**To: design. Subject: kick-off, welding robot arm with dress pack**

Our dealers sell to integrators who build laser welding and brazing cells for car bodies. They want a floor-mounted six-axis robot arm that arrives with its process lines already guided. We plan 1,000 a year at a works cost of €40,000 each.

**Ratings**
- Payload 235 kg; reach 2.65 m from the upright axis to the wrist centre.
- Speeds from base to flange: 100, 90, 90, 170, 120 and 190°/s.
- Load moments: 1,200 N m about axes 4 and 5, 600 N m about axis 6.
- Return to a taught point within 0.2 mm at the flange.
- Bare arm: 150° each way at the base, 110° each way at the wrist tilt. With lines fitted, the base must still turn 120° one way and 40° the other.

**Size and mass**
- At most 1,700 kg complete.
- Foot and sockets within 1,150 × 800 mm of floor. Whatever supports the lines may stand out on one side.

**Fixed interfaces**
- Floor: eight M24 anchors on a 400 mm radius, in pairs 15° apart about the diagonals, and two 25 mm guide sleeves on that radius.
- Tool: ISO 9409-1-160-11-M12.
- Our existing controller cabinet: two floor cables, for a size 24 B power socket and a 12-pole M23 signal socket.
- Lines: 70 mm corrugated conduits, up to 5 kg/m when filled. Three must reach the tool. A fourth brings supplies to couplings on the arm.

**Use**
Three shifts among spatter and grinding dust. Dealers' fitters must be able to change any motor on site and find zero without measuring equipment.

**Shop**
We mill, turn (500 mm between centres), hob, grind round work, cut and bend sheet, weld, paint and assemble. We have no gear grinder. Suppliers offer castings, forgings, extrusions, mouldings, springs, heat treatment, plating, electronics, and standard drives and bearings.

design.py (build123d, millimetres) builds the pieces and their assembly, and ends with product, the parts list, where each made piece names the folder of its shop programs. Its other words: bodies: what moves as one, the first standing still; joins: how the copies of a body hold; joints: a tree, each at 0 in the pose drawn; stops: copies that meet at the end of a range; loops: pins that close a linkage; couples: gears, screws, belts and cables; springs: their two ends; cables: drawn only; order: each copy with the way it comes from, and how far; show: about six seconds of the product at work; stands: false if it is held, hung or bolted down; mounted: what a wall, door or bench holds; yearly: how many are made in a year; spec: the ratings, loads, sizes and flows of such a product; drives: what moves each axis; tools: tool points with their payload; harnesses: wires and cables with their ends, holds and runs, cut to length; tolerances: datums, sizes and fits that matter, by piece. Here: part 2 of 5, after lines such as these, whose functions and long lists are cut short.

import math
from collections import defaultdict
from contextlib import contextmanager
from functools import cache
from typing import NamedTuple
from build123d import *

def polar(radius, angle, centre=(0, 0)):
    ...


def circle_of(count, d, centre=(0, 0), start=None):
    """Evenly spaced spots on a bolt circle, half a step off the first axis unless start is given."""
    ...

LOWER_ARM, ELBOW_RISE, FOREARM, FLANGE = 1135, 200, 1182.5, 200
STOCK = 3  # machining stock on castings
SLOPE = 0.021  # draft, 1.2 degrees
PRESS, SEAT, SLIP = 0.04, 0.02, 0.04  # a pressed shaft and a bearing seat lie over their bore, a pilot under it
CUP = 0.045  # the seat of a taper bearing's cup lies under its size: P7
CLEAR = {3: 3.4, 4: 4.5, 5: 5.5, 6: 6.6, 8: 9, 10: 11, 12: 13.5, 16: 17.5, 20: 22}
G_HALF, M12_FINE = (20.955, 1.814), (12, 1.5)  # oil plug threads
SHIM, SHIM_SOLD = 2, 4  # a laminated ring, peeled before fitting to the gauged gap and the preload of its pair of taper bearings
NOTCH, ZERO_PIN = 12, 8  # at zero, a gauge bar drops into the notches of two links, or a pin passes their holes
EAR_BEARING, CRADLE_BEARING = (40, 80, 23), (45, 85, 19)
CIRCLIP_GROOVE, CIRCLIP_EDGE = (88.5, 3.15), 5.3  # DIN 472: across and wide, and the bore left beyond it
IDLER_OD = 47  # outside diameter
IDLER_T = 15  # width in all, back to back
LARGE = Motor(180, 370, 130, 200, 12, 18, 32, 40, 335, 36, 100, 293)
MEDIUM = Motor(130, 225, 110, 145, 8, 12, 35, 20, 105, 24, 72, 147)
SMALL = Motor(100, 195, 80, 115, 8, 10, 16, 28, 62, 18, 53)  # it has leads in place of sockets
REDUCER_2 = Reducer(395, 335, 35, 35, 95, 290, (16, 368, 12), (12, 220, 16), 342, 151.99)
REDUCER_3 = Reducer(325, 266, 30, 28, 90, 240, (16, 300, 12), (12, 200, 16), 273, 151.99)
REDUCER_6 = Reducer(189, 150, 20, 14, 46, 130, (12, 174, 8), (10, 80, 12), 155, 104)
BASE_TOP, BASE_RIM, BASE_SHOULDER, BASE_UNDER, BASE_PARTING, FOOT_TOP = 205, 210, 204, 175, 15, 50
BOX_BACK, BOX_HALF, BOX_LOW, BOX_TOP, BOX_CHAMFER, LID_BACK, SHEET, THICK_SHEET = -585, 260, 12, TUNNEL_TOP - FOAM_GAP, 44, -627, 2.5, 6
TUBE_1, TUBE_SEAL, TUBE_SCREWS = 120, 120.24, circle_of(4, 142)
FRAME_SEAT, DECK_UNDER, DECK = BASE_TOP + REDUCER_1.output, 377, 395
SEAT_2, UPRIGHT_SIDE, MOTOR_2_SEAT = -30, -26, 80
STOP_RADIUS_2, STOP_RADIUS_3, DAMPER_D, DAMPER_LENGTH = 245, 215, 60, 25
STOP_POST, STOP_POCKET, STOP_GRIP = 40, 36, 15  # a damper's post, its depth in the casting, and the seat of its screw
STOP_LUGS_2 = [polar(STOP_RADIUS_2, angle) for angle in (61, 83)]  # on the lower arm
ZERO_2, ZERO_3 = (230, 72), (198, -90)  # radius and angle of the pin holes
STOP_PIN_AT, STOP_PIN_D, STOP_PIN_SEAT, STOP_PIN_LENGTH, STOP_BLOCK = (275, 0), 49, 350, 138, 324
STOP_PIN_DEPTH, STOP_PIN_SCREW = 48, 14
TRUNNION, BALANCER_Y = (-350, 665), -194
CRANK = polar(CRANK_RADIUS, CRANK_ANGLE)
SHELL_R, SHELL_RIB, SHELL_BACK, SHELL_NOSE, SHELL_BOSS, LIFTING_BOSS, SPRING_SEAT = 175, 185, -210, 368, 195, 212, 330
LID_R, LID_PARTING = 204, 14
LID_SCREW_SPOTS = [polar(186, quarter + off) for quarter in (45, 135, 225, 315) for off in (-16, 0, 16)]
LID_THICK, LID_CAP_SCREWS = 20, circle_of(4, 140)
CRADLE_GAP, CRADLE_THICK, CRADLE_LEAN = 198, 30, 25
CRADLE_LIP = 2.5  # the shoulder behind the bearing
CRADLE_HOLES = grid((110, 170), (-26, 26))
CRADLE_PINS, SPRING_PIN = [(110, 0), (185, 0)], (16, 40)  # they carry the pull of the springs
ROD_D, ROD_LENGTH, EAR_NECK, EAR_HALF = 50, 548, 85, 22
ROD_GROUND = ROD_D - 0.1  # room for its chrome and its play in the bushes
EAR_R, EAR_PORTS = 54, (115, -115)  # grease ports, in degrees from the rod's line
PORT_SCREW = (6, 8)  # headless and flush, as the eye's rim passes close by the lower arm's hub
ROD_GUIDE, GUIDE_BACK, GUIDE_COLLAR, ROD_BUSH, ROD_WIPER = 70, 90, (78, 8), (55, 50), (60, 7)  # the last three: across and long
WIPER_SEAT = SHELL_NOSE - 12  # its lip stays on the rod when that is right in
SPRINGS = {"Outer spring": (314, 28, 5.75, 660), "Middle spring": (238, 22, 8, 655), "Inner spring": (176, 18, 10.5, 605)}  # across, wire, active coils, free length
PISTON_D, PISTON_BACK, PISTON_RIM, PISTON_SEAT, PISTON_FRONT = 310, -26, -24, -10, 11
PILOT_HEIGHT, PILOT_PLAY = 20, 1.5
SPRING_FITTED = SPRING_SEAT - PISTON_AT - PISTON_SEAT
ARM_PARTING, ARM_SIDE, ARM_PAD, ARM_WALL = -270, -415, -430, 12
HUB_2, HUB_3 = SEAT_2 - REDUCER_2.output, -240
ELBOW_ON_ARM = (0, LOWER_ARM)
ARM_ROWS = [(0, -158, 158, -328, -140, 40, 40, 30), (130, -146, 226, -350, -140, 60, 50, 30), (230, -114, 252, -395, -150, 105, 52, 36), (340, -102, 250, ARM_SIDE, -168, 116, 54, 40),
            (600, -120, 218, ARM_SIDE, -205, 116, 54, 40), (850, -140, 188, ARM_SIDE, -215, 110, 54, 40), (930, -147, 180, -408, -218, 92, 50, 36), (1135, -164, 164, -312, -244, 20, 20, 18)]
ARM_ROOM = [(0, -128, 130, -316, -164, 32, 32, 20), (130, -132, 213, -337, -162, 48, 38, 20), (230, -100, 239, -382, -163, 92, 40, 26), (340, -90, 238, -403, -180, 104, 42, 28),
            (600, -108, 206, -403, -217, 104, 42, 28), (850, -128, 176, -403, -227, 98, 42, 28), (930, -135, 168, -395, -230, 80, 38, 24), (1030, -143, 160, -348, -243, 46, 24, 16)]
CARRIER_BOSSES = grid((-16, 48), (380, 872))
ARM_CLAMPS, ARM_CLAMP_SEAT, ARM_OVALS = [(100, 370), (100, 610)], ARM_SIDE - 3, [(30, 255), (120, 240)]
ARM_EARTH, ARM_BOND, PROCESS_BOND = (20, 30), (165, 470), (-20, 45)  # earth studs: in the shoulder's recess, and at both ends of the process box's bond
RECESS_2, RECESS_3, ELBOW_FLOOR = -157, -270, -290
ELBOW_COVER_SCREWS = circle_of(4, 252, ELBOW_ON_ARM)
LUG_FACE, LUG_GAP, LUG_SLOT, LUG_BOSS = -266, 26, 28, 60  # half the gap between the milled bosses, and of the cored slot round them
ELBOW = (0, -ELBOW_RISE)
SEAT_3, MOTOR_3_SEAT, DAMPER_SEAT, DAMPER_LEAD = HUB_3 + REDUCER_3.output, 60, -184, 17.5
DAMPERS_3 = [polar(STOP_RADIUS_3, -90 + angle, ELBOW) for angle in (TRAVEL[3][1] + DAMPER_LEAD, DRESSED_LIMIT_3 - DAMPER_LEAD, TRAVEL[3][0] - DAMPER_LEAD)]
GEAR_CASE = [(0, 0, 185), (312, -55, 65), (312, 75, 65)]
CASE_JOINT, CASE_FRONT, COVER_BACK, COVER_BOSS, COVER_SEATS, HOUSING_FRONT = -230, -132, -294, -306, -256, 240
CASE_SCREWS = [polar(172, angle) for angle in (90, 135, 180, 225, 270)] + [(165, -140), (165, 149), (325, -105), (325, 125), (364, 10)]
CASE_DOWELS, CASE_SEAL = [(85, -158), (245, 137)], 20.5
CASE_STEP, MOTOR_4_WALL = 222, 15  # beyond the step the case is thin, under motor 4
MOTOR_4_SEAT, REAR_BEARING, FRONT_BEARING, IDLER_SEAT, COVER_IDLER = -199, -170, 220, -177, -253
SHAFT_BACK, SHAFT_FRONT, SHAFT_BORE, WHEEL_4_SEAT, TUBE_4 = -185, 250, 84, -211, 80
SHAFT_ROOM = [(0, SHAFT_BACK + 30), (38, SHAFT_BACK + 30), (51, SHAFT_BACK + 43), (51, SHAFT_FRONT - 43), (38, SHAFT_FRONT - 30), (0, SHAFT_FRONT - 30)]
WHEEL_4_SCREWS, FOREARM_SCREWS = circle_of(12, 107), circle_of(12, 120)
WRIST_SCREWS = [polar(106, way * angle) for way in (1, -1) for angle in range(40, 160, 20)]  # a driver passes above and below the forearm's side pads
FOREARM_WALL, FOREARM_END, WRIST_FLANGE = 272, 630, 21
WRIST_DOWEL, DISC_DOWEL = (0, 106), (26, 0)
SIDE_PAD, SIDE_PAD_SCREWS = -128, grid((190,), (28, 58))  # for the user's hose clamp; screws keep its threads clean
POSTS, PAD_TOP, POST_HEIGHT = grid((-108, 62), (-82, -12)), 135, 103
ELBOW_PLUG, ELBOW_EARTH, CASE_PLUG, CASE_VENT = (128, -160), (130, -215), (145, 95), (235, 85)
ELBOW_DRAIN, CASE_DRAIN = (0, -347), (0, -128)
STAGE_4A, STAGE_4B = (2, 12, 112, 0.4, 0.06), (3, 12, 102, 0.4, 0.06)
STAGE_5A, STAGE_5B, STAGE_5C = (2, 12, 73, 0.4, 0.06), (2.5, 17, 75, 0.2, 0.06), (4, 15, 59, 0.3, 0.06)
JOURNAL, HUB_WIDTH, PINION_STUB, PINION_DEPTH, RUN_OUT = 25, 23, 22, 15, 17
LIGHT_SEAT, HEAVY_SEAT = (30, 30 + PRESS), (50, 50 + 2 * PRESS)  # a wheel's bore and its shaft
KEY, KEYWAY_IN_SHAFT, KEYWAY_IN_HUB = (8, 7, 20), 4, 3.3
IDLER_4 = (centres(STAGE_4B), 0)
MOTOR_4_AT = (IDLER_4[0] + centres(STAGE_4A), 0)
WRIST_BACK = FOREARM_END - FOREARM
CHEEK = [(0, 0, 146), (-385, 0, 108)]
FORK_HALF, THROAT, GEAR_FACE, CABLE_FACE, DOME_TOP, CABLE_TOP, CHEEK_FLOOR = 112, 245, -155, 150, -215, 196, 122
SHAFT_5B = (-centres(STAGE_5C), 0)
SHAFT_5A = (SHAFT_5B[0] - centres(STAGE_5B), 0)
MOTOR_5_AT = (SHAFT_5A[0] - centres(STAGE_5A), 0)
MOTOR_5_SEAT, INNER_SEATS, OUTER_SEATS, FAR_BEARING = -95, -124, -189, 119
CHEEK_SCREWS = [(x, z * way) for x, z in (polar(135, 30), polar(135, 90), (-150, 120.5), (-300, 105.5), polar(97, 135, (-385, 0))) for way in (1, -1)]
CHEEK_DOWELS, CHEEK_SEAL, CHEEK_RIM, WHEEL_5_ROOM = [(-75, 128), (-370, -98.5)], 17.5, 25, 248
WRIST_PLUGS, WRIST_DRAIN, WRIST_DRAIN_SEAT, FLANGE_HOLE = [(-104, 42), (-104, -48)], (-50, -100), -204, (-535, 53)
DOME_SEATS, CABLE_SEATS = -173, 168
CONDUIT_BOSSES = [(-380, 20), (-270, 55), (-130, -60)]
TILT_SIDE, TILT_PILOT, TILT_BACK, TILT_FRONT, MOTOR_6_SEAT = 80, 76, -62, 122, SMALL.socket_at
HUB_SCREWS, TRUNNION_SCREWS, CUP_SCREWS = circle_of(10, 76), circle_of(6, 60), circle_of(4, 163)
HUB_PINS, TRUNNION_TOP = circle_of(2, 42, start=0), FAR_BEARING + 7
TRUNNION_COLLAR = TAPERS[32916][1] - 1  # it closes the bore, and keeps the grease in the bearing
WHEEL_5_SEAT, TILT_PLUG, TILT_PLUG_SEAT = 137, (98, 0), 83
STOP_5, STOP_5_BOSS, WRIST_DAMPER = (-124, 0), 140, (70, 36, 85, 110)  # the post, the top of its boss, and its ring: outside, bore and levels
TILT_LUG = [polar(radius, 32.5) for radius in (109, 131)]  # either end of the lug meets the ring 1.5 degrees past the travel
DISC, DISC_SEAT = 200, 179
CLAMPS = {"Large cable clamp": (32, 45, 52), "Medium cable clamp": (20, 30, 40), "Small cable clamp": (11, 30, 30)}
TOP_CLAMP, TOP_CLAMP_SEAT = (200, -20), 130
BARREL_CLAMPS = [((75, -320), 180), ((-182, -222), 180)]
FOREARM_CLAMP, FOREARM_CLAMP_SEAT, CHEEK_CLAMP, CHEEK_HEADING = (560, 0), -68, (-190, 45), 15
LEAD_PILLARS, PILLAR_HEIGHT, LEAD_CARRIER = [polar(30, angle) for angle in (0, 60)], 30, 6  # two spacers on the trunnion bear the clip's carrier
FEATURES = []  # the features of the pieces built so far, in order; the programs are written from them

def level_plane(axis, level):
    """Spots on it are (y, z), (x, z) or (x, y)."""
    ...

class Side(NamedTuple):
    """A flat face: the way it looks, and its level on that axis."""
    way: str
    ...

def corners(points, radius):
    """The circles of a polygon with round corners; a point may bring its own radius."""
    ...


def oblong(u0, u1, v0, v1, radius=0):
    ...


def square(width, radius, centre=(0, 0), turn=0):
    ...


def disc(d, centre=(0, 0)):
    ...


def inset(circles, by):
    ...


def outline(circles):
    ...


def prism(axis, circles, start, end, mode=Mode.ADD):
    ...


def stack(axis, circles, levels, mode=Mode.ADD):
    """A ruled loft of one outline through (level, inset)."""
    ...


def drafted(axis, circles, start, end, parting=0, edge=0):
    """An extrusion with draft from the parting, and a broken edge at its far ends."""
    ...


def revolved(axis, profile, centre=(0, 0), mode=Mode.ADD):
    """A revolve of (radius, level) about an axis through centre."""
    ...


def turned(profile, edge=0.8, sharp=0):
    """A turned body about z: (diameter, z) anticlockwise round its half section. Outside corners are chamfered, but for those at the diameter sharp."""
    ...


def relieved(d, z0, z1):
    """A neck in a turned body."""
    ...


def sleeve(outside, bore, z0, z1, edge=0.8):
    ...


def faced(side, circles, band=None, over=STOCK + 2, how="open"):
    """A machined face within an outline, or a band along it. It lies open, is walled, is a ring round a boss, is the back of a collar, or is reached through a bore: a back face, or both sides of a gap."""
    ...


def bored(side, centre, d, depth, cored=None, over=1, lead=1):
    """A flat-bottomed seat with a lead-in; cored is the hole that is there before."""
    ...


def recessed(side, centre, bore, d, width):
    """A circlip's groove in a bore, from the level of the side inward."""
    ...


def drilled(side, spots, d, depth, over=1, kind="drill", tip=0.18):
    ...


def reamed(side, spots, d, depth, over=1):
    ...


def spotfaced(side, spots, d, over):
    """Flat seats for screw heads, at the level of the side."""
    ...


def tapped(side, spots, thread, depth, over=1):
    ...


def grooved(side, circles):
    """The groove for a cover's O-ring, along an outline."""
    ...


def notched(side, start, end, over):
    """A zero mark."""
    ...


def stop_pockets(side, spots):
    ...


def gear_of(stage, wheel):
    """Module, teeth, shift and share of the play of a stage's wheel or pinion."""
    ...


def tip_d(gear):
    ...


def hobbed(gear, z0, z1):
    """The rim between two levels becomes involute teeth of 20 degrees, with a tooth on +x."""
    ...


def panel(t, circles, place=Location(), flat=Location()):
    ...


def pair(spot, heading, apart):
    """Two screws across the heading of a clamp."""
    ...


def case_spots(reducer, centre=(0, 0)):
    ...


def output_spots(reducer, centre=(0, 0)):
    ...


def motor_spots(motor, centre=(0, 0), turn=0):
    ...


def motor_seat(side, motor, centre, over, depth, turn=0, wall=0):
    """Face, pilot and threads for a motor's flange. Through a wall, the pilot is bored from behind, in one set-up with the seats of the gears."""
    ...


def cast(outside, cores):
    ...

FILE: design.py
# ================================================================ lower arm
def arm_section(z, rear, front, outer, inner, rear_r, front_r, inner_r):
    out, back = (ARM_PARTING - outer) * 1.3 * SLOPE, (inner - ARM_PARTING) * 1.3 * SLOPE
    return Plane.XY.offset(z) * outline(corners([(rear + out, outer, rear_r), (front - out, outer, front_r), (front, ARM_PARTING, 0), (front - back, inner), (rear + back, inner), (rear, ARM_PARTING, 0)], inner_r))


@cache
def lower_arm_outside():
    with BuildPart() as part:
        loft([arm_section(*row) for row in ARM_ROWS], ruled=True)
        revolved("Y", [(0, -332), (157, -332), (163.8, -325), (165, ARM_PARTING), (161.7, HUB_2 + 9), (0, HUB_2 + 9)])
        revolved("Y", [(0, -314), (162, -314), (169.2, -307), (170, ARM_PARTING), (169.3, -240), (160, HUB_3 + 9), (0, HUB_3 + 9)], ELBOW_ON_ARM)
        drafted("Y", [(0, 0, 135), (*CRANK, 54)], ARM_PARTING, -136, ARM_PARTING)  # lugs of the balancer
        drafted("Y", [(*spot, 30) for spot in STOP_LUGS_2], -190, SEAT_2 - 6, -190)  # stop lugs
        drafted("Y", disc(60, (0, LOWER_ARM - STOP_RADIUS_3)), -226, DAMPER_SEAT - 8, -226)
        for spot in CARRIER_BOSSES:
            stack("Y", disc(34, spot), [(ARM_PAD - STOCK, 0), (-400, -4)])
        for spot in ARM_CLAMPS + [ARM_BOND]:
            stack("Y", disc(34, spot), [(ARM_CLAMP_SEAT - STOCK, 0), (ARM_SIDE + 2, -2)])
        for x, z in ARM_OVALS:
            stack("Y", [(x, z - 14, 15), (x, z + 14, 15)], [(-407, 0), (-388, -2)])
        drafted("Y", oblong(170, 199, 815, 885, 8), -345, -250, ARM_PARTING, 3)  # pad for the casting's number
    return part.part


ELBOW_RECESS = [(*ELBOW_ON_ARM, 150), (-4, LOWER_ARM - 62, 140)]


@cache
def lower_arm_cores():
    with BuildPart() as room:
        loft([arm_section(*row) for row in ARM_ROOM], ruled=True)
        prism("Y", inset(ELBOW_RECESS, -13), -440, ELBOW_FLOOR + 13, Mode.SUBTRACT)
        prism("Y", disc(300, ELBOW_ON_ARM), ELBOW_FLOOR, -200, Mode.SUBTRACT)
        prism("Y", disc(350, ELBOW_ON_ARM), HUB_3 - 7, -200, Mode.SUBTRACT)
        stack("Y", disc(130, (0, LOWER_ARM - STOP_RADIUS_3)), [(-244, 0), (-222, -25)], Mode.SUBTRACT)  # pad behind the stop lug
        prism("Z", oblong(-20, 115, -392, -300, 28), 880, 990)
        revolved("Y", [(0, -440), (146, -440), (140, -170), (130, RECESS_2 - STOCK), (0, RECESS_2 - STOCK)])
        stack("Y", ELBOW_RECESS, [(-440, -3), (ELBOW_FLOOR - 6, 0), (ELBOW_FLOOR, 6)])
    with BuildPart() as slot:
        prism("Y", oblong(-300, -20, -175, 150), BALANCER_Y - LUG_SLOT, BALANCER_Y + LUG_SLOT)
        for way in (1, -1):
            stack("Y", disc(LUG_BOSS, CRANK), [(BALANCER_Y + way * (LUG_GAP - STOCK), 0), (BALANCER_Y + way * (LUG_SLOT + 1), -3)], Mode.SUBTRACT)
        prism("Y", [(0, 0, 166), (-20, 130, 132)], -230, -160, Mode.SUBTRACT)
    return [room.part, slot.part]


def make_lower_arm():
    with BuildPart() as part:
        cast(lower_arm_outside(), lower_arm_cores())
        for hub, centre, reducer, recess in ((HUB_2, (0, 0), REDUCER_2, RECESS_2), (HUB_3, ELBOW_ON_ARM, REDUCER_3, ELBOW_FLOOR)):
            face = Side("+Y", hub + 6)
            faced(face, disc(326, centre), 48, 16, "walled")
            bored(face, centre, reducer.carrier, 6, cored=0, over=4)
            drilled(Side("+Y", hub), output_spots(reducer, centre), CLEAR[16], hub - recess + 5)
        faced(Side("-Y", RECESS_2), disc(252), how="walled")
        faced(Side("-Y", RECESS_3), disc(232, ELBOW_ON_ARM), over=22, how="walled")
        tapped(Side("-Y", ELBOW_FLOOR), ELBOW_COVER_SCREWS, 6, 13)
        for spot in CARRIER_BOSSES:
            faced(Side("-Y", ARM_PAD), disc(40, spot))
        tapped(Side("-Y", ARM_PAD), CARRIER_BOSSES, 12, 40)
        spotfaced(Side("-Y", ARM_CLAMP_SEAT), ARM_CLAMPS + [ARM_BOND], 20, 4)
        tapped(Side("-Y", ARM_CLAMP_SEAT), [ARM_BOND], 6, 18)
        tapped(Side("-Y", RECESS_2), [ARM_EARTH], 6, 13)
        drilled(Side("-Y", ARM_CLAMP_SEAT), ARM_CLAMPS, CLEAR[8], 17)
        reamed(Side("+Y", SEAT_2 - 6), [polar(*ZERO_2)], ZERO_PIN, 16)
        reamed(Side("+Y", DAMPER_SEAT - 8), [polar(*ZERO_3, ELBOW_ON_ARM)], ZERO_PIN, 16)
        lug = Side("-Y", LUG_FACE)
        faced(lug, disc(84, CRANK), over=6, how="walled")
        bored(lug, CRANK, 40, 120, cored=0)
        tapped(lug, pair(CRANK, 0, 60), 6, 14)
        faced(Side("-Y", BALANCER_Y + LUG_GAP), disc(LUG_BOSS + 5, CRANK), (LUG_BOSS + 5 - 40) / 2, 2 * LUG_GAP, "gap")  # both bosses, through the bore and square to it
    return part.part


# ================================================================ upper arm
@cache
def arm_housing_outside():
    with BuildPart() as part:
        stack("X", GEAR_CASE, [(CASE_JOINT - STOCK, 0), (-185, 0), (-160, 3), (CASE_FRONT + 1, 16)])
        prism("Z", corners([(CASE_FRONT - 400 * SLOPE, -400), (-100, -400), (-100, 400), (CASE_FRONT - 400 * SLOPE, 400), (CASE_FRONT, 0)], 0), -200, 200, Mode.SUBTRACT)
        prism("Z", corners([(MOTOR_4_SEAT + 6, CASE_STEP, 4), (-100, CASE_STEP), (-100, 400), (MOTOR_4_SEAT + 6 - (400 - CASE_STEP) * SLOPE, 400)], 0), -200, 200, Mode.SUBTRACT)
        revolved("X", [(0, -150), (120, -150), (120, 150), (126, 165), (126, 232), (120, HOUSING_FRONT + STOCK), (0, HOUSING_FRONT + STOCK)])
        revolved("Y", [(0, SEAT_3 - STOCK), (170, SEAT_3 - STOCK), (175, -146), (178.2, 0), (177, 54), (169, MOTOR_3_SEAT + STOCK), (0, MOTOR_3_SEAT + STOCK)], ELBOW)
        drafted("Y", [(*ELBOW, 130), (*DAMPERS_3[0], 36)], SEAT_3 - STOCK, -112, -112)
        drafted("Y", [(*ELBOW, 130), (*polar(*ZERO_3, ELBOW), 14)], SEAT_3 + 5, -112, -112)
        for spot, root in zip(DAMPERS_3, (-114, -60, -60)):
            drafted("Y", disc(70, spot), DAMPER_SEAT - STOCK, root, -60)
        drafted("Y", oblong(-140, 90, 100, PAD_TOP + 5, 10), -104, 30)  # pad for extra loads
        for x in (POSTS[0][0], POSTS[-1][0]):
            drafted("Y", oblong(x - 20, x + 20, 40, 125, 10), -102, 0)
        drafted("Y", oblong(166, 214, 8, 78, 8), SIDE_PAD - STOCK, 0)
        drafted("Y", oblong(162, 238, 100, TOP_CLAMP_SEAT + 4, 6), -42, 10)
        drafted("Y", [(*ELBOW, 120), (*BARREL_CLAMPS[1][0], 40)], -6, MOTOR_3_SEAT + STOCK)
    return part.part


@cache
def arm_housing_cores():
    with BuildPart() as gears:
        stack("X", GEAR_CASE, [(-270, 26), (-202, 26), (-190, 12), (-166, 14), (-152, 22)])
        prism("X", disc(208), REAR_BEARING - STOCK, -150, Mode.SUBTRACT)
        prism("X", disc(68, IDLER_4), IDLER_SEAT - STOCK, -150, Mode.SUBTRACT)
        prism("X", oblong(CASE_STEP - 12, 400, -200, 200), MOTOR_4_SEAT - MOTOR_4_WALL, -150, Mode.SUBTRACT)
        revolved("X", [(0, -200), (87, -200), (87, -141), (82, -141), (82, -124), (108, -112), (108, 160), (96, 170), (96, 185), (102, 185), (102, 280), (0, 280)])
        prism("X", disc(MEDIUM.pilot - 2 * STOCK, MOTOR_4_AT), MOTOR_4_SEAT - 25, MOTOR_4_SEAT + 43)
    with BuildPart() as barrel:
        revolved("Y", [(0, -118), (153, -118), (164, -108), (165, 30), (155, 40), (0, 40)], ELBOW)
        prism("X", disc(236), -200, 200, Mode.SUBTRACT)
        prism("X", disc(350), -200, -142, Mode.SUBTRACT)
        revolved("Y", [(0, -190), (130, -190), (130, -112), (108, -92), (62, -92), (62, 100), (0, 100)], ELBOW)
    return [gears.part, barrel.part]


def make_arm_housing():
    joint, front, seat, left, top = Side("-X", CASE_JOINT), Side("+X", HOUSING_FRONT), Side("-Y", SEAT_3), Side("+Y", MOTOR_3_SEAT), Side("+Z", PAD_TOP)
    with BuildPart() as part:
        cast(arm_housing_outside(), arm_housing_cores())
        faced(joint, inset(GEAR_CASE, -2), 30)
        tapped(joint, CASE_SCREWS, 8, 21)
        reamed(joint, CASE_DOWELS, 8, 14)
        faced(Side("-X", REAR_BEARING), disc(200), 20, how="walled")
        bored(Side("-X", REAR_BEARING), (0, 0), 180 - CUP, 32, cored=164)
        faced(Side("-X", IDLER_SEAT), disc(72, IDLER_4), how="walled")
        bored(Side("-X", IDLER_SEAT), IDLER_4, IDLER_OD - CUP, IDLER_T, cored=0)
        spotfaced(Side("-X", IDLER_SEAT + 18), [IDLER_4], 40, 4)
        faced(front, disc(256), 28)
        bored(front, (0, 0), 210 - CUP, 58, cored=192)
        motor_seat(Side("+X", MOTOR_4_SEAT), MEDIUM, MOTOR_4_AT, 9, 20, wall=MOTOR_4_WALL)
        faced(seat, disc(352, ELBOW), 48, 38, "walled")
        for spot in DAMPERS_3:
            faced(Side("-Y", DAMPER_SEAT), disc(68, spot))
        bored(seat, ELBOW, REDUCER_3.pilot, 22)
        tapped(seat, case_spots(REDUCER_3, ELBOW), 12, 23)
        stop_pockets(Side("-Y", DAMPER_SEAT), DAMPERS_3)
        reamed(seat.up(-5), [polar(*ZERO_3, ELBOW)], ZERO_PIN, 36)
        notched(Side("-Y", -120), (HOUSING_FRONT - 18, 0), (HOUSING_FRONT + 6, 0), 8)
        faced(Side("-Y", SIDE_PAD), oblong(164, 216, 6, 80, 8))
        tapped(Side("-Y", SIDE_PAD), SIDE_PAD_SCREWS, 8, 18)
        motor_seat(left, LARGE, ELBOW, 5, 26)
        spotfaced(left, [ELBOW_PLUG, ELBOW_DRAIN, ELBOW_EARTH], 30, 5)
        tapped(left, [ELBOW_EARTH], 6, 12)
        tapped(left, [ELBOW_PLUG, ELBOW_DRAIN], G_HALF, 26)
        for spot, heading in BARREL_CLAMPS:
            faced(left, [(*end, 21) for end in pair(spot, heading, 40)], how="walled")
            tapped(left, pair(spot, heading, CLAMPS["Medium cable clamp"][2]), 6, 13)
        for x in (POSTS[0][0], POSTS[-1][0]):
            faced(top, [(x, y, 18) for _, y in POSTS[:2]], over=7, how="walled")
        tapped(top, POSTS, 10, 19)
        faced(Side("+Z", TOP_CLAMP_SEAT), oblong(152, 248, -52, 20, 12), over=6)
        tapped(Side("+Z", TOP_CLAMP_SEAT), pair(TOP_CLAMP, 90, CLAMPS["Large cable clamp"][2]), 6, 13)
    return part.part


@cache
def gear_cover_outside():
    with BuildPart() as part:
        stack("X", GEAR_CASE, [(CASE_JOINT + STOCK, 0), (-262, 1), (COVER_BACK + 2, 32), (COVER_BACK, 38)])
        revolved("X", [(0, COVER_BACK + 8), (108, COVER_BACK + 8), (107, COVER_BACK - 3), (103, COVER_BACK - 6), (79, COVER_BACK - 6), (77, COVER_BOSS + 2), (70, COVER_BOSS - STOCK), (0, COVER_BOSS - STOCK)])
    return part.part


@cache
def gear_cover_cores():
    with BuildPart() as room:
        stack("X", GEAR_CASE, [(-200, 28), (-270, 29), (COVER_BACK + 10, 40)])
        stack("X", disc(66, IDLER_4), [(-250, 0), (COVER_BACK + 3, -3)], Mode.SUBTRACT)
        prism("X", disc(40, IDLER_4), COVER_BACK + 12, -240)
        prism("X", disc(86), -340, -270)
    return [room.part]


def make_gear_cover():
    joint, boss, idler = Side("+X", CASE_JOINT), Side("-X", COVER_BOSS), Side("+X", COVER_IDLER)
    with BuildPart() as part:
        cast(gear_cover_outside(), gear_cover_cores())
        faced(joint, inset(GEAR_CASE, -2), 33)
        grooved(joint, inset(GEAR_CASE, CASE_SEAL))
        drilled(joint, CASE_SCREWS, CLEAR[8], 30)
        reamed(joint, CASE_DOWELS, 8, 14)
        faced(idler, disc(72, IDLER_4), how="walled")
        bored(idler, IDLER_4, IDLER_OD - CUP, IDLER_T + SHIM, cored=38)
        spotfaced(Side("-X", COVER_SEATS), CASE_SCREWS, 15, 28)
        faced(boss, disc(160), 40)
        bored(boss, (0, 0), 100, 12, cored=86)
        spotfaced(Side("-X", COVER_BACK + 1), [CASE_PLUG, CASE_DRAIN], 30, 3)
        tapped(Side("-X", COVER_BACK + 1), [CASE_PLUG, CASE_DRAIN], G_HALF, 14)
        spotfaced(Side("-X", COVER_BACK + 1), [CASE_VENT], 20, 3)
        tapped(Side("-X", COVER_BACK + 1), [CASE_VENT], M12_FINE, 14)
    return part.part


@cache
def forearm_outside():
    back, collar = SHAFT_FRONT - 5 - STOCK, FOREARM_END - WRIST_FLANGE - STOCK
    with BuildPart() as part:
        revolved("X", [(0, back), (101, back), (101, 280), (95, 292), (95, 502), (92, 505), (92, 521), (89, 524), (89, collar - 6), (92, collar), (119, collar), (119, FOREARM_END + STOCK), (0, FOREARM_END + STOCK)])
        stack("Y", corners([(284, 0), (325, -58), (440, -58), (472, -25), (472, 25), (440, 58), (325, 58)], 24), [(-112, 12), (-104, 4), (0, 0), (104, 4), (112, 12)])
        stack("Y", [(FOREARM_CLAMP[0] + way * 9, 0, 17) for way in (1, -1)], [(-92, 0), (-82, -3)])
    return part.part


@cache
def forearm_cores():
    with BuildPart() as room:
        revolved("X", [(0, 200), (43, 200), (43, FOREARM_WALL + STOCK), (76, FOREARM_WALL + STOCK), (82, 285), (82, 488), (76, 516), (76, 680), (0, 680)])
        prism("Y", oblong(530, 590, -70, 70), -90, FOREARM_CLAMP_SEAT, Mode.SUBTRACT)
    return [room.part]


def make_forearm():
    """The lathe takes 500 mm, so the forearm is screwed to its shaft"""
    back, front = Side("-X", SHAFT_FRONT - 5), Side("+X", FOREARM_END)
    with BuildPart() as part:
        cast(forearm_outside(), forearm_cores())
        faced(back, disc(206), 62)
        bored(back, (0, 0), 180, 5, cored=86)
        drilled(back.up(-5), FOREARM_SCREWS, CLEAR[12], 27)
        faced(Side("+X", FOREARM_WALL), disc(142), 28, how="back")
        faced(front, disc(242), 46)
        bored(front, (0, 0), 170, 6, cored=152)
        faced(front.up(-WRIST_FLANGE).flipped(), disc(242), 28, how="collar")
        drilled(front, WRIST_SCREWS, CLEAR[12], 24)
        reamed(front, [WRIST_DOWEL], 8, 14)
        notched(Side("-Y", -97), (SHAFT_FRONT - 11, 0), (SHAFT_FRONT + 13, 0), 6)
        spotfaced(Side("-Y", -78), [FOREARM_CLAMP], 18, 15)
        drilled(Side("-Y", -78), [FOREARM_CLAMP], CLEAR[8], 20)
    return part.part


# ================================================================ wrist
def neck_section(x, half_y, half_z, radius):
    lean = half_y * SLOPE
    return Plane.YZ.offset(x) * outline(corners([(0, -half_z, 0), (half_y, lean - half_z), (half_y, half_z - lean), (0, half_z, 0), (-half_y, half_z - lean), (-half_y, lean - half_z)], radius))


@cache
def wrist_housing_outside():
    with BuildPart() as part:
        drafted("Y", inset(CHEEK, GEAR_FACE * SLOPE), GEAR_FACE - STOCK, CABLE_FACE + STOCK)
        loft([neck_section(*row) for row in ((-522, 113, 114, 108), (-480, 128, 119, 102), (-430, 143, 123, 78), (-370, 147, 125, 56), (-200, 147, 126, 45))])
        revolved("X", [(0, WRIST_BACK - 8), (120, WRIST_BACK - 8), (120, -519), (114, -512), (0, -512)])
    return part.part


@cache
def wrist_housing_cores():
    with BuildPart() as room:
        loft([neck_section(*row) for row in ((-516, 104, 104, 98), (-480, 118, 109, 92), (-430, 133, 113, 68), (-370, 137, 115, 46), (-200, 137, 116, 35))], ruled=True)
        revolved("X", [(0, -600), (76, -600), (76, -526), (96, -515), (0, -515)])
        for start, end in ((-150, -FORK_HALF), (CHEEK_FLOOR, 150)):
            prism("Y", oblong(-620, -190, -130, 130), start, end, Mode.SUBTRACT)
        prism("Y", disc(170, MOTOR_5_AT), -120, MOTOR_5_SEAT + STOCK, Mode.SUBTRACT)
        prism("Y", disc(72, SHAFT_5A), -130, MOTOR_5_SEAT - 1, Mode.SUBTRACT)  # closes the bearing's seat toward the motor
        prism("Y", inset(CHEEK, CHEEK_RIM), 0, 190)
        prism("Y", disc(2 * THROAT + 24), -130, CHEEK_FLOOR, Mode.SUBTRACT)
        for way in (1, -1):  # the boss of the stop post, and the ribs that lead its blow into the rim
            prism("Y", [(*STOP_5, 34), (STOP_5[0], way * 125, 7)], CHEEK_FLOOR, STOP_5_BOSS + STOCK, Mode.SUBTRACT)
        prism("Y", inset(CHEEK, CHEEK_RIM), -195, -CHEEK_FLOOR)
        for shaft in (SHAFT_5A, SHAFT_5B):
            prism("Y", disc(62, shaft), INNER_SEATS - STOCK, -CHEEK_FLOOR, Mode.SUBTRACT)
        prism("Y", disc(MEDIUM.pilot - 2 * STOCK, MOTOR_5_AT), -130, -80)
    with BuildPart() as fork:
        prism("Y", disc(2 * THROAT), -FORK_HALF, FORK_HALF)
        for way in (1, -1):
            stack("Y", disc(156), [(way * 84, 0), (way * 90, -5), (way * (FORK_HALF + 1), -8)], Mode.SUBTRACT)
        stack("Y", [(0, 0, 31), (-280, 0, 31)], [(-94, 0), (-FORK_HALF - 1, -5)], Mode.SUBTRACT)
        prism("Y", disc(114), -130, 0)
        prism("Y", disc(94), 0, 130)
    return [room.part, fork.part]

def make_wrist_housing():
    back, right, left, floor, seats = Side("-X", WRIST_BACK), Side("-Y", GEAR_FACE), Side("+Y", CABLE_FACE), Side("-Y", -CHEEK_FLOOR), Side("-Y", INNER_SEATS)
    with BuildPart() as part:
        cast(wrist_housing_outside(), wrist_housing_cores())
        faced(back.up(5), disc(244), 52)
        FEATURES.append(dict(kind="spigot", side=back, d=170 - 2 * SLIP, outside=244, height=5))
        revolved("X", [(85 - SLIP, WRIST_BACK), (122, WRIST_BACK), (122, WRIST_BACK - 6), (83 - SLIP, WRIST_BACK - 6), (85 - SLIP, WRIST_BACK - 4)], mode=Mode.SUBTRACT)
        tapped(back, WRIST_SCREWS, 12, 25)
        reamed(back, [WRIST_DOWEL], 8, 14)
        for side in (right, left):
            faced(side, inset(CHEEK, -3), CHEEK_RIM + 6)
            tapped(side, CHEEK_SCREWS, 6, 14)
        reamed(right, CHEEK_DOWELS, 8, 14)
        bored(right, (0, 0), WHEEL_5_ROOM, INNER_SEATS - GEAR_FACE, lead=0)
        bored(floor, (0, 0), 140 - CUP, INNER_SEATS + CHEEK_FLOOR + 25, cored=114)
        bored(seats.up(-25), (0, 0), 120, 16)
        for shaft in (SHAFT_5A, SHAFT_5B):
            faced(seats, disc(68, shaft), how="walled")
            bored(seats, shaft, IDLER_OD - CUP, IDLER_T, cored=0)
            spotfaced(seats.up(-18), [shaft], 40, 4)
        bored(seats, MOTOR_5_AT, MEDIUM.pilot, 33)
        spotfaced(Side("-Y", -103), [FLANGE_HOLE], 14, 9)
        tapped(Side("-Y", -103), [FLANGE_HOLE], 6, 10)
        notched(Side("+Y", FORK_HALF - 1), (CHEEK[0][2], 0), (CHEEK[0][2] + 8, 0), 43)
        faced(Side("+Y", MOTOR_5_SEAT), disc(174, MOTOR_5_AT), 32, how="back")
        tapped(floor, motor_spots(MEDIUM, MOTOR_5_AT), 8, 33)
        far = Side("+Y", CHEEK_FLOOR)
        bored(far, (0, 0), 110 - CUP, CHEEK_FLOOR - FAR_BEARING + 20, cored=94)
        bored(Side("+Y", FAR_BEARING - 20), (0, 0), 100, 16)
        tapped(far, pair(CHEEK_CLAMP, CHEEK_HEADING, CLAMPS["Small cable clamp"][2]), 6, 13)
        spotfaced(Side("+Y", STOP_5_BOSS), [STOP_5], STOP_POST + 8, STOCK + 1)
        bored(Side("+Y", STOP_5_BOSS), STOP_5, STOP_POST, STOP_5_BOSS - FORK_HALF + 1, cored=0)
    return part.part


def dome(rows):
    """A smooth cover through (y, radius at the tilt axis, radius at the rear)."""
    return [level_plane("Y", y) * outline([(*CHEEK[0][:2], front), (*CHEEK[1][:2], rear)]) for y, front, rear in rows]


@cache
def wrist_gear_cover_outside():
    with BuildPart() as part:
        loft(dome([(GEAR_FACE + STOCK, 146.3, 108.3), (-174, 142, 104), (-194, 129, 93), (-208, 110, 76), (DOME_TOP, 92, 58)]))
        stack("Y", [(0, 0, 89), (-140, 0, 50)], [(DOME_TOP + 1, 0), (DOME_TOP - 2, 1)])
        stack("Y", [(-172, 0, 56), (-378, 0, 56)], [(DOME_TOP + 1, 0), (DOME_TOP - 4, 1)])
        for d, x, high in ((168, 0, 5), (146, 0, 7), (92, -172, 6), (50, -286, 6)):
            stack("Y", disc(d, (x, 0)), [(DOME_TOP + 1, 0), (DOME_TOP - high, 1)])
    return part.part


@cache
def wrist_gear_cover_cores():
    with BuildPart() as room:
        loft(dome([(-125, 122, 84), (-170, 121, 83), (-190, 116, 79), (-206, 88, 54)]), ruled=True)
        for shaft in (SHAFT_5A, SHAFT_5B):
            stack("Y", disc(66, shaft), [(OUTER_SEATS + STOCK, 0), (-210, -4)], Mode.SUBTRACT)
        stack("Y", disc(26, WRIST_DRAIN), [(WRIST_DRAIN_SEAT + 13, 0), (-210, -2)], Mode.SUBTRACT)
    return [room.part]


def make_wrist_gear_cover():
    joint, seats = Side("+Y", GEAR_FACE), Side("+Y", OUTER_SEATS)
    with BuildPart() as part:
        cast(wrist_gear_cover_outside(), wrist_gear_cover_cores())
        faced(joint, inset(CHEEK, -3), CHEEK_RIM + 6)
        grooved(joint, inset(CHEEK, CHEEK_SEAL))
        drilled(joint, CHEEK_SCREWS, CLEAR[6], 20)
        reamed(joint, CHEEK_DOWELS, 8, 14)
        bored(joint, (0, 0), WHEEL_5_ROOM, 10, lead=0)
        for shaft in (SHAFT_5A, SHAFT_5B):
            faced(seats, disc(72, shaft), how="walled")
            bored(seats, shaft, IDLER_OD - CUP, IDLER_T + SHIM, cored=0)
        spotfaced(Side("-Y", DOME_SEATS), CHEEK_SCREWS, 16, 27)
        spotfaced(Side("-Y", DOME_TOP + 1), WRIST_PLUGS, 20, 4)
        tapped(Side("-Y", DOME_TOP + 1), WRIST_PLUGS, M12_FINE, 12)
        spotfaced(Side("-Y", WRIST_DRAIN_SEAT), [WRIST_DRAIN], 20, 12)
        tapped(Side("-Y", WRIST_DRAIN_SEAT), [WRIST_DRAIN], M12_FINE, 17)
    return part.part


@cache
def wrist_cable_cover_outside():
    with BuildPart() as part:
        loft(dome([(CABLE_FACE - STOCK, 146.3, 108.3), (164, 144, 106), (178, 136, 98), (CABLE_TOP - 10, 120, 82)]))
        for spot in CONDUIT_BOSSES:
            stack("Y", disc(28, spot), [(CABLE_TOP + STOCK, 0), (CABLE_TOP - 12, -2)])
    return part.part


@cache
def wrist_cable_cover_cores():
    with BuildPart() as room:
        loft(dome([(120, 122, 84), (172, 121, 83), (CABLE_TOP - 16, 116, 78)]), ruled=True)
    return [room.part]


def make_wrist_cable_cover():
    joint, top = Side("-Y", CABLE_FACE), Side("+Y", CABLE_TOP)
    with BuildPart() as part:
        cast(wrist_cable_cover_outside(), wrist_cable_cover_cores())
        faced(joint, inset(CHEEK, -3), CHEEK_RIM + 6)
        grooved(joint, inset(CHEEK, CHEEK_SEAL))
        drilled(joint, CHEEK_SCREWS, CLEAR[6], 20)
        spotfaced(Side("+Y", CABLE_SEATS), CHEEK_SCREWS, 16, 18)
        for spot in CONDUIT_BOSSES:
            faced(top, disc(34, spot))
        tapped(top, CONDUIT_BOSSES, 8, 19)
    return part.part


@cache
def tilt_housing_outside():
    with BuildPart() as part:
        extrude(neck_section(TILT_BACK - STOCK, 72, 73, 24), 160, dir=(1, 0, 0))
        revolved("X", [(0, 78), (68, 78), (98, 98), (98, TILT_FRONT + STOCK), (0, TILT_FRONT + STOCK)])
        drafted("Y", disc(118), -TILT_SIDE - STOCK, TILT_SIDE + STOCK)
        half = TILT_LUG + [(TILT_FRONT - 1, TILT_LUG[1][1])]
        drafted("Y", corners(half + [(x, -z) for x, z in half[::-1]], 3), 30, FORK_HALF - 4, 30)  # stop lug
    return part.part


@cache
def tilt_housing_cores():
    with BuildPart() as room:
        prism("X", square(110, 14), -100, MOTOR_6_SEAT - STOCK)
        prism("X", oblong(45, 62, -8, 8, 3), -100, 0)  # the motor's leads lie here while it slides in
        revolved("X", [(0, 50), (37, 50), (37, 84), (60, 84), (72, 98), (72, 160), (0, 160)])
    return [room.part]


def make_tilt_housing():
    front, back, right, left = Side("+X", TILT_FRONT), Side("-X", TILT_BACK), Side("-Y", -TILT_SIDE), Side("+Y", TILT_SIDE)
    with BuildPart() as part:
        cast(tilt_housing_outside(), tilt_housing_cores())
        faced(front, disc(200), 30)
        bored(front, (0, 0), REDUCER_6.pilot, 16)
        tapped(front, case_spots(REDUCER_6), 8, 17)
        faced(back, square(150, 24), 22)
        tapped(back, CUP_SCREWS, 6, 14)
        motor_seat(Side("-X", MOTOR_6_SEAT), SMALL, (0, 0), 5, 15)
        for side, d, spots, thread in ((right, 96, HUB_SCREWS, 12), (left, 76, TRUNNION_SCREWS, 8)):
            faced(side, disc(120))
            bored(side, (0, 0), d, TILT_SIDE - TILT_PILOT, cored=0)
            tapped(side.up(TILT_PILOT - TILT_SIDE), spots, thread, 25)
        drilled(Side("-Y", -TILT_PILOT), HUB_PINS, SPRING_PIN[0], 23)
        spotfaced(Side("+Y", 52), [(0, 0)], 40, 25)
        notched(Side("+X", 116), (FORK_HALF - 7, 0), (FORK_HALF + 2, 0), 6)
        notched(Side("+Z", 95), (TILT_FRONT - 5, 0), (TILT_FRONT + 6, 0), 5)
        spotfaced(Side("+Z", TILT_PLUG_SEAT), [TILT_PLUG], 20, 17)
        tapped(Side("+Z", TILT_PLUG_SEAT), [TILT_PLUG], M12_FINE, 17)
    return part.part


@cache
def motor_cup_outside():
    with BuildPart() as part:
        drafted("X", square(144, 24), TILT_BACK - 8, TILT_BACK + STOCK, TILT_BACK + STOCK)
        revolved("X", [(0, TILT_BACK), (68, TILT_BACK), (65, -138), (56, -148), (0, -148)])
    return part.part


@cache
def motor_cup_cores():
    with BuildPart() as room:
        revolved("X", [(0, -35), (62, -35), (59, -135), (53, -142), (0, -142)])
    return [room.part]


def make_motor_cup():
    with BuildPart() as part:
        cast(motor_cup_outside(), motor_cup_cores())
        faced(Side("+X", TILT_BACK), square(148, 24), 40)
        drilled(Side("+X", TILT_BACK), CUP_SCREWS, CLEAR[6], 10)
    return part.part


# ================================================================ balancer: x along its rod, from the trunnions
def spring_pilots(seat, way):
    """The section of a seat from its rim inward: a ring that centres the outer and the middle spring, and a boss in the inner one."""
    (outer, wire, *_), (middle, *_), (inner, thin, *_) = SPRINGS.values()
    out, back, boss, top = outer / 2 - wire - PILOT_PLAY, middle / 2 + PILOT_PLAY, inner / 2 - thin - PILOT_PLAY, seat + way * PILOT_HEIGHT
    return [(out, seat), (out - 0.6, top), (back + 0.6, top), (back, seat), (boss, seat), (boss - 0.6, top)]


@cache
def balancer_shell_outside():
    with BuildPart() as part:
        revolved("X", [(0, SHELL_BACK - STOCK), (LID_R, SHELL_BACK - STOCK), (LID_R, -184), (LID_R - 5, -178), (SHELL_RIB, -173), (SHELL_RIB, -160), (SHELL_R, -149), (SHELL_R, 330), (168, 342), (110, 350), (62, 354), (56, SHELL_NOSE + STOCK), (0, SHELL_NOSE + STOCK)])
        drafted("Y", disc(100), -SHELL_BOSS - STOCK, SHELL_BOSS + STOCK)
        stack("Y", oblong(-196, 0, -42, 42, 14), [(-SHELL_RIB - 1, 9), (-166, -6), (0, -10), (166, -6), (SHELL_RIB + 1, 9)])  # a rib from each trunnion blends into the band behind the flange
        drafted("Y", corners([(-18, 168), (78, 168), (52, LIFTING_BOSS), (8, LIFTING_BOSS)], 4), -18, 18)
    return part.part


@cache
def balancer_shell_cores():
    with BuildPart() as room:
        revolved("X", [(0, -260), (162, -260), (162, -180), (165, -165), (165, 323), (158, SPRING_SEAT), *spring_pilots(SPRING_SEAT, -1), (54, SPRING_SEAT - PILOT_HEIGHT), (52, 298), (32, 298), (32, 410), (0, 410)])
    return [room.part]


def make_balancer_shell():
    back, nose = Side("-X", SHELL_BACK), Side("+X", SHELL_NOSE)
    with BuildPart() as part:
        cast(balancer_shell_outside(), balancer_shell_cores())
        faced(back, disc(2 * LID_R + 4), 48)
        tapped(back, LID_SCREW_SPOTS, 12, 23)
        faced(nose, disc(120), 36)
        bored(nose, (0, 0), *GUIDE_COLLAR, cored=ROD_GUIDE - 2 * STOCK)
        bored(nose.up(-GUIDE_COLLAR[1]), (0, 0), ROD_GUIDE, 64, lead=0)
        for side in (Side("-Y", -SHELL_BOSS), Side("+Y", SHELL_BOSS)):
            faced(side, disc(98))
            bored(side, (0, 0), 50, 24, cored=0)
        tapped(Side("+Z", LIFTING_BOSS), [(30, 0)], 12, 22)
    return part.part


@cache
def balancer_lid_outside():
    with BuildPart() as part:
        revolved("Z", [(50, 0), (80, 0), (88, 8), (150, 8), (157, -STOCK), (LID_R - 0.3, -STOCK), (LID_R, LID_PARTING), (LID_R - 7, LID_THICK + STOCK), (172, LID_THICK + STOCK), (168, LID_THICK), (50, LID_THICK), (48, LID_PARTING)])
    return part.part


def make_balancer_lid():
    top = Side("+Z", LID_THICK)
    with BuildPart() as part:
        add(balancer_lid_outside())
        faced(Side("-Z", 0), disc(2 * LID_R + 4), 54, how="ring")
        faced(top, disc(2 * LID_R + 4), 40)
        drilled(Side("-Z", 0), LID_SCREW_SPOTS, CLEAR[12], LID_THICK + 1)
        tapped(top, LID_CAP_SCREWS, 8, 12)
    return part.part


CRADLE = [(0, 0, 63), (193, -58, 12), (193, 58, 12)]
CRADLE_CROWN = Side("-X", -62.75)


@cache
def cradle_outside():
    with BuildPart() as part:
        stack("Z", CRADLE, [(-STOCK, 0), (CRADLE_THICK - 5, 0.7), (CRADLE_THICK + STOCK, 8)])
        stack("Z", disc(70), [(-STOCK, 0), (CRADLE_THICK + STOCK, -2)], Mode.SUBTRACT)
    return part.part


def make_cradle():
    top = Side("+Z", CRADLE_THICK)
    with BuildPart() as part:
        add(cradle_outside())
        faced(Side("-Z", 0), inset(CRADLE, -2))
        faced(top, inset(CRADLE, -2))
        bored(top, (0, 0), CRADLE_BEARING[1], CRADLE_THICK - CRADLE_LIP, cored=70)
        recessed(top.up(-CIRCLIP_EDGE), (0, 0), CRADLE_BEARING[1], *CIRCLIP_GROOVE)
        drilled(top, CRADLE_HOLES, CLEAR[16], CRADLE_THICK)
        drilled(Side("-Z", 0), CRADLE_PINS, SPRING_PIN[0], SPRING_PIN[1] / 2 + 1)
        tapped(CRADLE_CROWN, [(0, 12)], 6, 12)  # for a lifting eye; a screw keeps it clean
    return part.part


GREASE_PORTS = [Side("+X", EAR_R, Rot(0, 0, angle)) for angle in EAR_PORTS]


@cache
def balancer_ear_outside():
    with BuildPart() as part:
        drafted("Z", disc(2 * EAR_R), -EAR_HALF - STOCK, EAR_HALF + STOCK)
        drafted("Z", [(0, 0, 50), (-EAR_NECK + 5, 20, 8), (-EAR_NECK + 5, -20, 8)], -20, 20, edge=3)
        stack("Z", disc(60), [(-30, -1), (0, 0), (30, -1)], Mode.SUBTRACT)
    return part.part


def make_balancer_ear():
    top, neck = Side("+Z", EAR_HALF), Side("-X", -EAR_NECK)
    with BuildPart() as part:
        add(balancer_ear_outside())
        faced(top, disc(112), 28)
        faced(Side("-Z", -EAR_HALF), disc(112), 28)
        bored(top, (0, 0), 80, EAR_HALF + 11.5, cored=60)
        bored(Side("+Z", -11.5), (0, 0), 68, 11, cored=60)
        faced(neck, disc(80))
        tapped(neck, [(0, 0)], 20, 30)
        for port in GREASE_PORTS:
            tapped(port, [(0, 0)], PORT_SCREW[0], 17)
    return part.part


def make_balancer_rod():
    with BuildPart() as part:
        prism("Z", disc(ROD_GROUND), 0, ROD_LENGTH)
        for end in (Side("-Z", 0), Side("+Z", ROD_LENGTH)):
            tapped(end, [(0, 0)], 20, 38)
    return part.part


@cache
def balancer_piston_outside():
    with BuildPart() as part:
        revolved("Z", [(0, PISTON_BACK - STOCK), (100, PISTON_BACK - STOCK), (103, PISTON_RIM), (PISTON_D / 2, PISTON_RIM), (PISTON_D / 2 - 0.5, PISTON_SEAT),
                       *spring_pilots(PISTON_SEAT, 1), (65, PISTON_FRONT + STOCK), (0, PISTON_FRONT + STOCK)])
    return part.part


def make_balancer_piston():
    back, front = Side("-Z", PISTON_BACK), Side("+Z", PISTON_FRONT)
    with BuildPart() as part:
        add(balancer_piston_outside())
        faced(back, disc(208))
        faced(front, disc(140))
        bored(front, (0, 0), ROD_D + 0.1, PISTON_FRONT, cored=0)
        drilled(back, [(0, 0)], CLEAR[20], 1 - PISTON_BACK)
    return part.part


def make_rod_guide():
    """It holds two bushes far apart, which carry the piston and the springs' ends"""
    (collar, sunk), (bush, long), wiper, seat, bore = GUIDE_COLLAR, ROD_BUSH, ROD_WIPER[0], ROD_GUIDE + 2 * PRESS, ROD_D + 2
    with BuildPart() as part:
        turned([(bush, GUIDE_BACK), (ROD_GUIDE - 1, GUIDE_BACK), (ROD_GUIDE - 1, SHELL_NOSE - 72), (seat, SHELL_NOSE - 69), (seat, SHELL_NOSE - sunk), (collar - 0.5, SHELL_NOSE - sunk), (collar - 0.5, SHELL_NOSE),
                (wiper, SHELL_NOSE), (wiper, WIPER_SEAT), (bush, WIPER_SEAT), (bush, WIPER_SEAT - long), (bore, WIPER_SEAT - long), (bore, GUIDE_BACK + long), (bush, GUIDE_BACK + long)])
    return part.part


def make_spring(across, wire, length):
    """The room that the coil takes up as fitted."""
    with BuildPart() as part:
        prism("Z", disc(across), 0, length)
        prism("Z", disc(across - 2 * wire), 0, length, Mode.SUBTRACT)
    return part.part


def make_outer_spring():
    return make_spring(*SPRINGS["Outer spring"][:2], SPRING_FITTED)


def make_middle_spring():
    return make_spring(*SPRINGS["Middle spring"][:2], SPRING_FITTED)


def make_inner_spring():
    return make_spring(*SPRINGS["Inner spring"][:2], SPRING_FITTED)


def make_trunnion_pin():
    collar = CRADLE_GAP + CRADLE_LIP - SHELL_BOSS
    with BuildPart() as part:
        turned([(0, -23), (50 + 2 * PRESS, -23), (50 + 2 * PRESS, 0), (56, 0), (56, collar), (45 + SEAT, collar), (45 + SEAT, collar + 20), (0, collar + 20)])
    return part.part


def make_cradle_cap():
    spigot = CIRCLIP_EDGE - 0.3
    with BuildPart() as part:
        turned([(0, 0), (76, 0), (76, -spigot), (85 + 2 * PRESS, -spigot), (85 + 2 * PRESS, 0), (116, 0), (116, 3), (0, 3)])
    return part.part


def make_lid_cap():
    with BuildPart() as part:
        panel(THICK_SHEET, disc(170))
        drilled(Side("+Z", THICK_SHEET), LID_CAP_SCREWS, CLEAR[8], THICK_SHEET)
    return part.part


def make_ear_shaft():
    with BuildPart() as part:
        turned([(0, -117), (40 - SEAT, -117), (40 - SEAT, 0), (76, 0), (76, 6), (0, 6)])
        drilled(Side("+Z", 6), pair((0, 0), 0, 60), CLEAR[6], 7)
    return part.part


def make_ear_spacer():
    with BuildPart() as part:
        sleeve(50, 40.05, 11.5, LUG_GAP - SHIM - 0.05, 0.5)
    return part.part


def make_ear_ring():
    with BuildPart() as part:
        sleeve(80 + 2 * PRESS, 68, 11.5, EAR_HALF, 0.5)
    return part.part


# ================================================================ shafts and gears
def make_arm_shaft():
    with BuildPart() as part:
        turned([(SHAFT_BORE, SHAFT_BACK), (126 - SLIP, SHAFT_BACK), (126 - SLIP, REAR_BEARING + 1), (130 + PRESS, REAR_BEARING + 1), (130 + PRESS, -132), (132, -132), (132, 160), (150 + PRESS, 180),
                (150 + PRESS, FRONT_BEARING), (180 - 2 * SLIP, FRONT_BEARING), (180 - 2 * SLIP, SHAFT_FRONT), (SHAFT_BORE, SHAFT_FRONT)])
        revolved("Z", SHAFT_ROOM, mode=Mode.SUBTRACT)
        tapped(Side("-Z", SHAFT_BACK), WHEEL_4_SCREWS, 10, 22)
        tapped(Side("+Z", SHAFT_FRONT), FOREARM_SCREWS, 12, 21)
    return part.part


def make_arm_wheel():
    gear, back, front = gear_of(STAGE_4B, True), CASE_JOINT + 5, SHAFT_BACK + 2
    with BuildPart() as part:
        turned([(TUBE_4, WHEEL_4_SEAT), (130, WHEEL_4_SEAT), (130, back), (tip_d(gear), back), (tip_d(gear), front), (152, front), (152, REAR_BEARING - SHIM), (126, REAR_BEARING - SHIM), (126, SHAFT_BACK), (TUBE_4, SHAFT_BACK)], 0.8, tip_d(gear))
        drilled(Side("-Z", WHEEL_4_SEAT), WHEEL_4_SCREWS, CLEAR[10], 27)
        spotfaced(Side("-Z", front + 1), circle_of(8, 216), 48, front - back + 2)
        hobbed(gear, back, front)
    return part.part


def make_tilt_wheel():
    gear, seat = gear_of(STAGE_5C, True), -INNER_SEATS
    with BuildPart() as part:
        turned([(0, TILT_PILOT), (96 - SLIP, TILT_PILOT), (96 - SLIP, TILT_SIDE + 1), (100 + SEAT, TILT_SIDE + 1), (100 + SEAT, seat), (120, seat), (120, seat + 3), (tip_d(gear), seat + 3),
                (tip_d(gear), seat + 38), (200, seat + 38), (200, WHEEL_5_SEAT), (0, WHEEL_5_SEAT)], 0.8, tip_d(gear))
        drilled(Side("-Z", TILT_PILOT), HUB_SCREWS, CLEAR[12], WHEEL_5_SEAT - TILT_PILOT + 1)
        drilled(Side("-Z", TILT_PILOT), HUB_PINS, SPRING_PIN[0], SPRING_PIN[1] / 2 + 1, tip=0.3)
        hobbed(gear, seat + 3, seat + 38)
    return part.part


def pinion_shaft(stage, span, wheel_seat):
    """A pinion cut on its shaft, with a keyed seat for the wheel of the stage before; span lies between its bearings."""
    gear, (bore, seat), collar, shoulder = gear_of(stage, False), wheel_seat, LIGHT_SEAT[1], span - HUB_WIDTH - 1
    step_down = [(seat, span - 1), (collar, span - 1)] if seat > collar else []
    with BuildPart() as part:
        turned([(0, -15), (JOURNAL + SEAT, -15), (JOURNAL + SEAT, 0), (collar, 0), (collar, 3), (tip_d(gear), 3), (tip_d(gear), shoulder), (seat, shoulder), *step_down, (collar, span),
                (JOURNAL + SEAT, span), (JOURNAL + SEAT, span + 15), (0, span + 15)], 0.5, tip_d(gear))
        faced(Side("+X", bore / 2 - KEYWAY_IN_SHAFT), [(0, shoulder + HUB_WIDTH / 2 + way * (KEY[2] - KEY[0]) / 2, KEY[0] / 2) for way in (1, -1)], over=4.5, how="walled")
        hobbed(gear, 3, shoulder)
    return part.part


def keyed_wheel(stage, wheel_seat):
    gear, bore, hub = gear_of(stage, True), wheel_seat[0], wheel_seat[0] + 26
    with BuildPart() as part:
        turned([(bore, 0), (hub, 0), (hub, 2), (tip_d(gear), 2), (tip_d(gear), HUB_WIDTH - 2), (hub, HUB_WIDTH - 2), (hub, HUB_WIDTH), (bore, HUB_WIDTH)], 0.5, tip_d(gear))
        prism("Z", oblong(0, bore / 2 + KEYWAY_IN_HUB, -KEY[0] / 2, KEY[0] / 2), 0, HUB_WIDTH, Mode.SUBTRACT)
        hobbed(gear, 2, HUB_WIDTH - 2)
    return part.part


def make_arm_pinion_shaft():
    return pinion_shaft(STAGE_4B, IDLER_SEAT - COVER_IDLER, LIGHT_SEAT)


def make_first_wrist_pinion_shaft():
    return pinion_shaft(STAGE_5B, INNER_SEATS - OUTER_SEATS, LIGHT_SEAT)


def make_second_wrist_pinion_shaft():
    return pinion_shaft(STAGE_5C, INNER_SEATS - OUTER_SEATS, HEAVY_SEAT)


def make_arm_intermediate_wheel():
    return keyed_wheel(STAGE_4A, LIGHT_SEAT)


def make_first_wrist_wheel():
    return keyed_wheel(STAGE_5A, LIGHT_SEAT)


def make_second_wrist_wheel():
    return keyed_wheel(STAGE_5B, HEAVY_SEAT)


def make_wrist_motor_pinion():
    """For motors 4 and 5. Its stub is pressed to the bottom of the motor's hollow shaft; z runs from the motor's flange."""
    gear, teeth, stub = gear_of(STAGE_5A, False), MOTOR_5_SEAT - INNER_SEATS, PINION_STUB + PRESS
    with BuildPart() as part:
        turned([(0, -PINION_DEPTH), (stub, -PINION_DEPTH), (stub, teeth), (tip_d(gear), teeth), (tip_d(gear), teeth + 25), (0, teeth + 25)], 0.5, tip_d(gear))
        relieved(20, teeth - RUN_OUT, teeth)
        hobbed(gear, teeth, teeth + 25)
    return part.part


def make_tilt_trunnion():
    with BuildPart() as part:
        turned([(40, TILT_PILOT), (76 - SLIP, TILT_PILOT), (76 - SLIP, TILT_SIDE + 1), (80 + SEAT, TILT_SIDE + 1), (80 + SEAT, FAR_BEARING + SHIM),
                (TRUNNION_COLLAR, FAR_BEARING + SHIM), (TRUNNION_COLLAR, TRUNNION_TOP), (40, TRUNNION_TOP)])
        drilled(Side("+Z", TRUNNION_TOP), TRUNNION_SCREWS, CLEAR[8], TRUNNION_TOP - TILT_PILOT)
        tapped(Side("+Z", TRUNNION_TOP), [(x, -z) for x, z in LEAD_PILLARS], 6, 16)
    return part.part


def make_base_protection_tube():
    with BuildPart() as part:
        turned([(108, BASE_UNDER - 6), (156, BASE_UNDER - 6), (156, BASE_UNDER), (TUBE_1 - 4 * SLIP, BASE_UNDER), (TUBE_1 - 4 * SLIP, DECK), (108, DECK)], 2)
        drilled(Side("-Z", BASE_UNDER - 6), TUBE_SCREWS, CLEAR[6], 7)
    return part.part


def make_arm_protection_tube():
    with BuildPart() as part:
        sleeve(TUBE_4 + 2 * PRESS, 70, COVER_BOSS - 4, SHAFT_BACK - 1, 1.8)
    return part.part


def make_stop_pin():
    """It bears twice the drive's peak torque. In a crash it bends, takes up the arm's energy, and is renewed."""
    with BuildPart() as part:
        sleeve(STOP_PIN_D - SLIP, 0, -STOP_PIN_DEPTH, STOP_PIN_LENGTH)
        drilled(Side("+X", STOP_PIN_D / 2), [(0, -STOP_PIN_SCREW)], 8.5, 7)
    return part.part


def make_stop_post():
    """Its pocket takes the blow, and its screw only keeps it there"""
    d, top = STOP_POST - SLIP, DAMPER_LENGTH + 3
    with BuildPart() as part:
        turned([(0, -STOP_POCKET), (d, -STOP_POCKET), (d, DAMPER_LENGTH), (STOP_POST + 6, DAMPER_LENGTH), (STOP_POST + 6, top), (0, top)])
        drilled(Side("-Z", -STOP_POCKET), [(0, 0)], CLEAR[12], STOP_POCKET + STOP_GRIP + 1)
        spotfaced(Side("+Z", STOP_GRIP), [(0, 0)], 20, top - STOP_GRIP + 1)
    return part.part


def make_wrist_stop_post():
    """It is pressed through the cheek, and the damper ring snaps into its neck"""
    (_, neck, low, high), seat, head, lip = WRIST_DAMPER, STOP_POST + 2 * PRESS, STOP_POST + 6, STOP_POST - 1
    with BuildPart() as part:
        turned([(0, low - 3), (lip, low - 3), (lip, high + 1), (seat, high + 3), (seat, STOP_5_BOSS), (head, STOP_5_BOSS), (head, STOP_5_BOSS + STOCK), (0, STOP_5_BOSS + STOCK)])
        relieved(neck, low, high)
    return part.part


def make_tool_disc():
    """Tool flange ISO 9409-1-160-11-M12, with a centring bore 100 H7, free for 8 at least, and a dowel hole 12 H7."""
    output, face, spots = TILT_FRONT + REDUCER_6.output, Side("+Z", FLANGE), circle_of(12, 160, start=90)
    with BuildPart() as part:
        turned([(REDUCER_6.carrier, output - 5), (144, output - 5), (144, FLANGE - 18), (DISC, FLANGE - 18), (DISC, FLANGE), (100, FLANGE), (100, DISC_SEAT), (32, DISC_SEAT), (32, output), (REDUCER_6.carrier, output)])
        drilled(Side("+Z", DISC_SEAT), output_spots(REDUCER_6), CLEAR[12], 14)
        reamed(Side("+Z", DISC_SEAT), [DISC_DOWEL], 8, 15)
        notched(face.up(-19), (0, DISC / 2 + 2), (0, DISC / 2 + 8), 20)
        tapped(face, spots[1:], 12, 22)
        reamed(face, spots[:1], 12, 21)
    return part.part
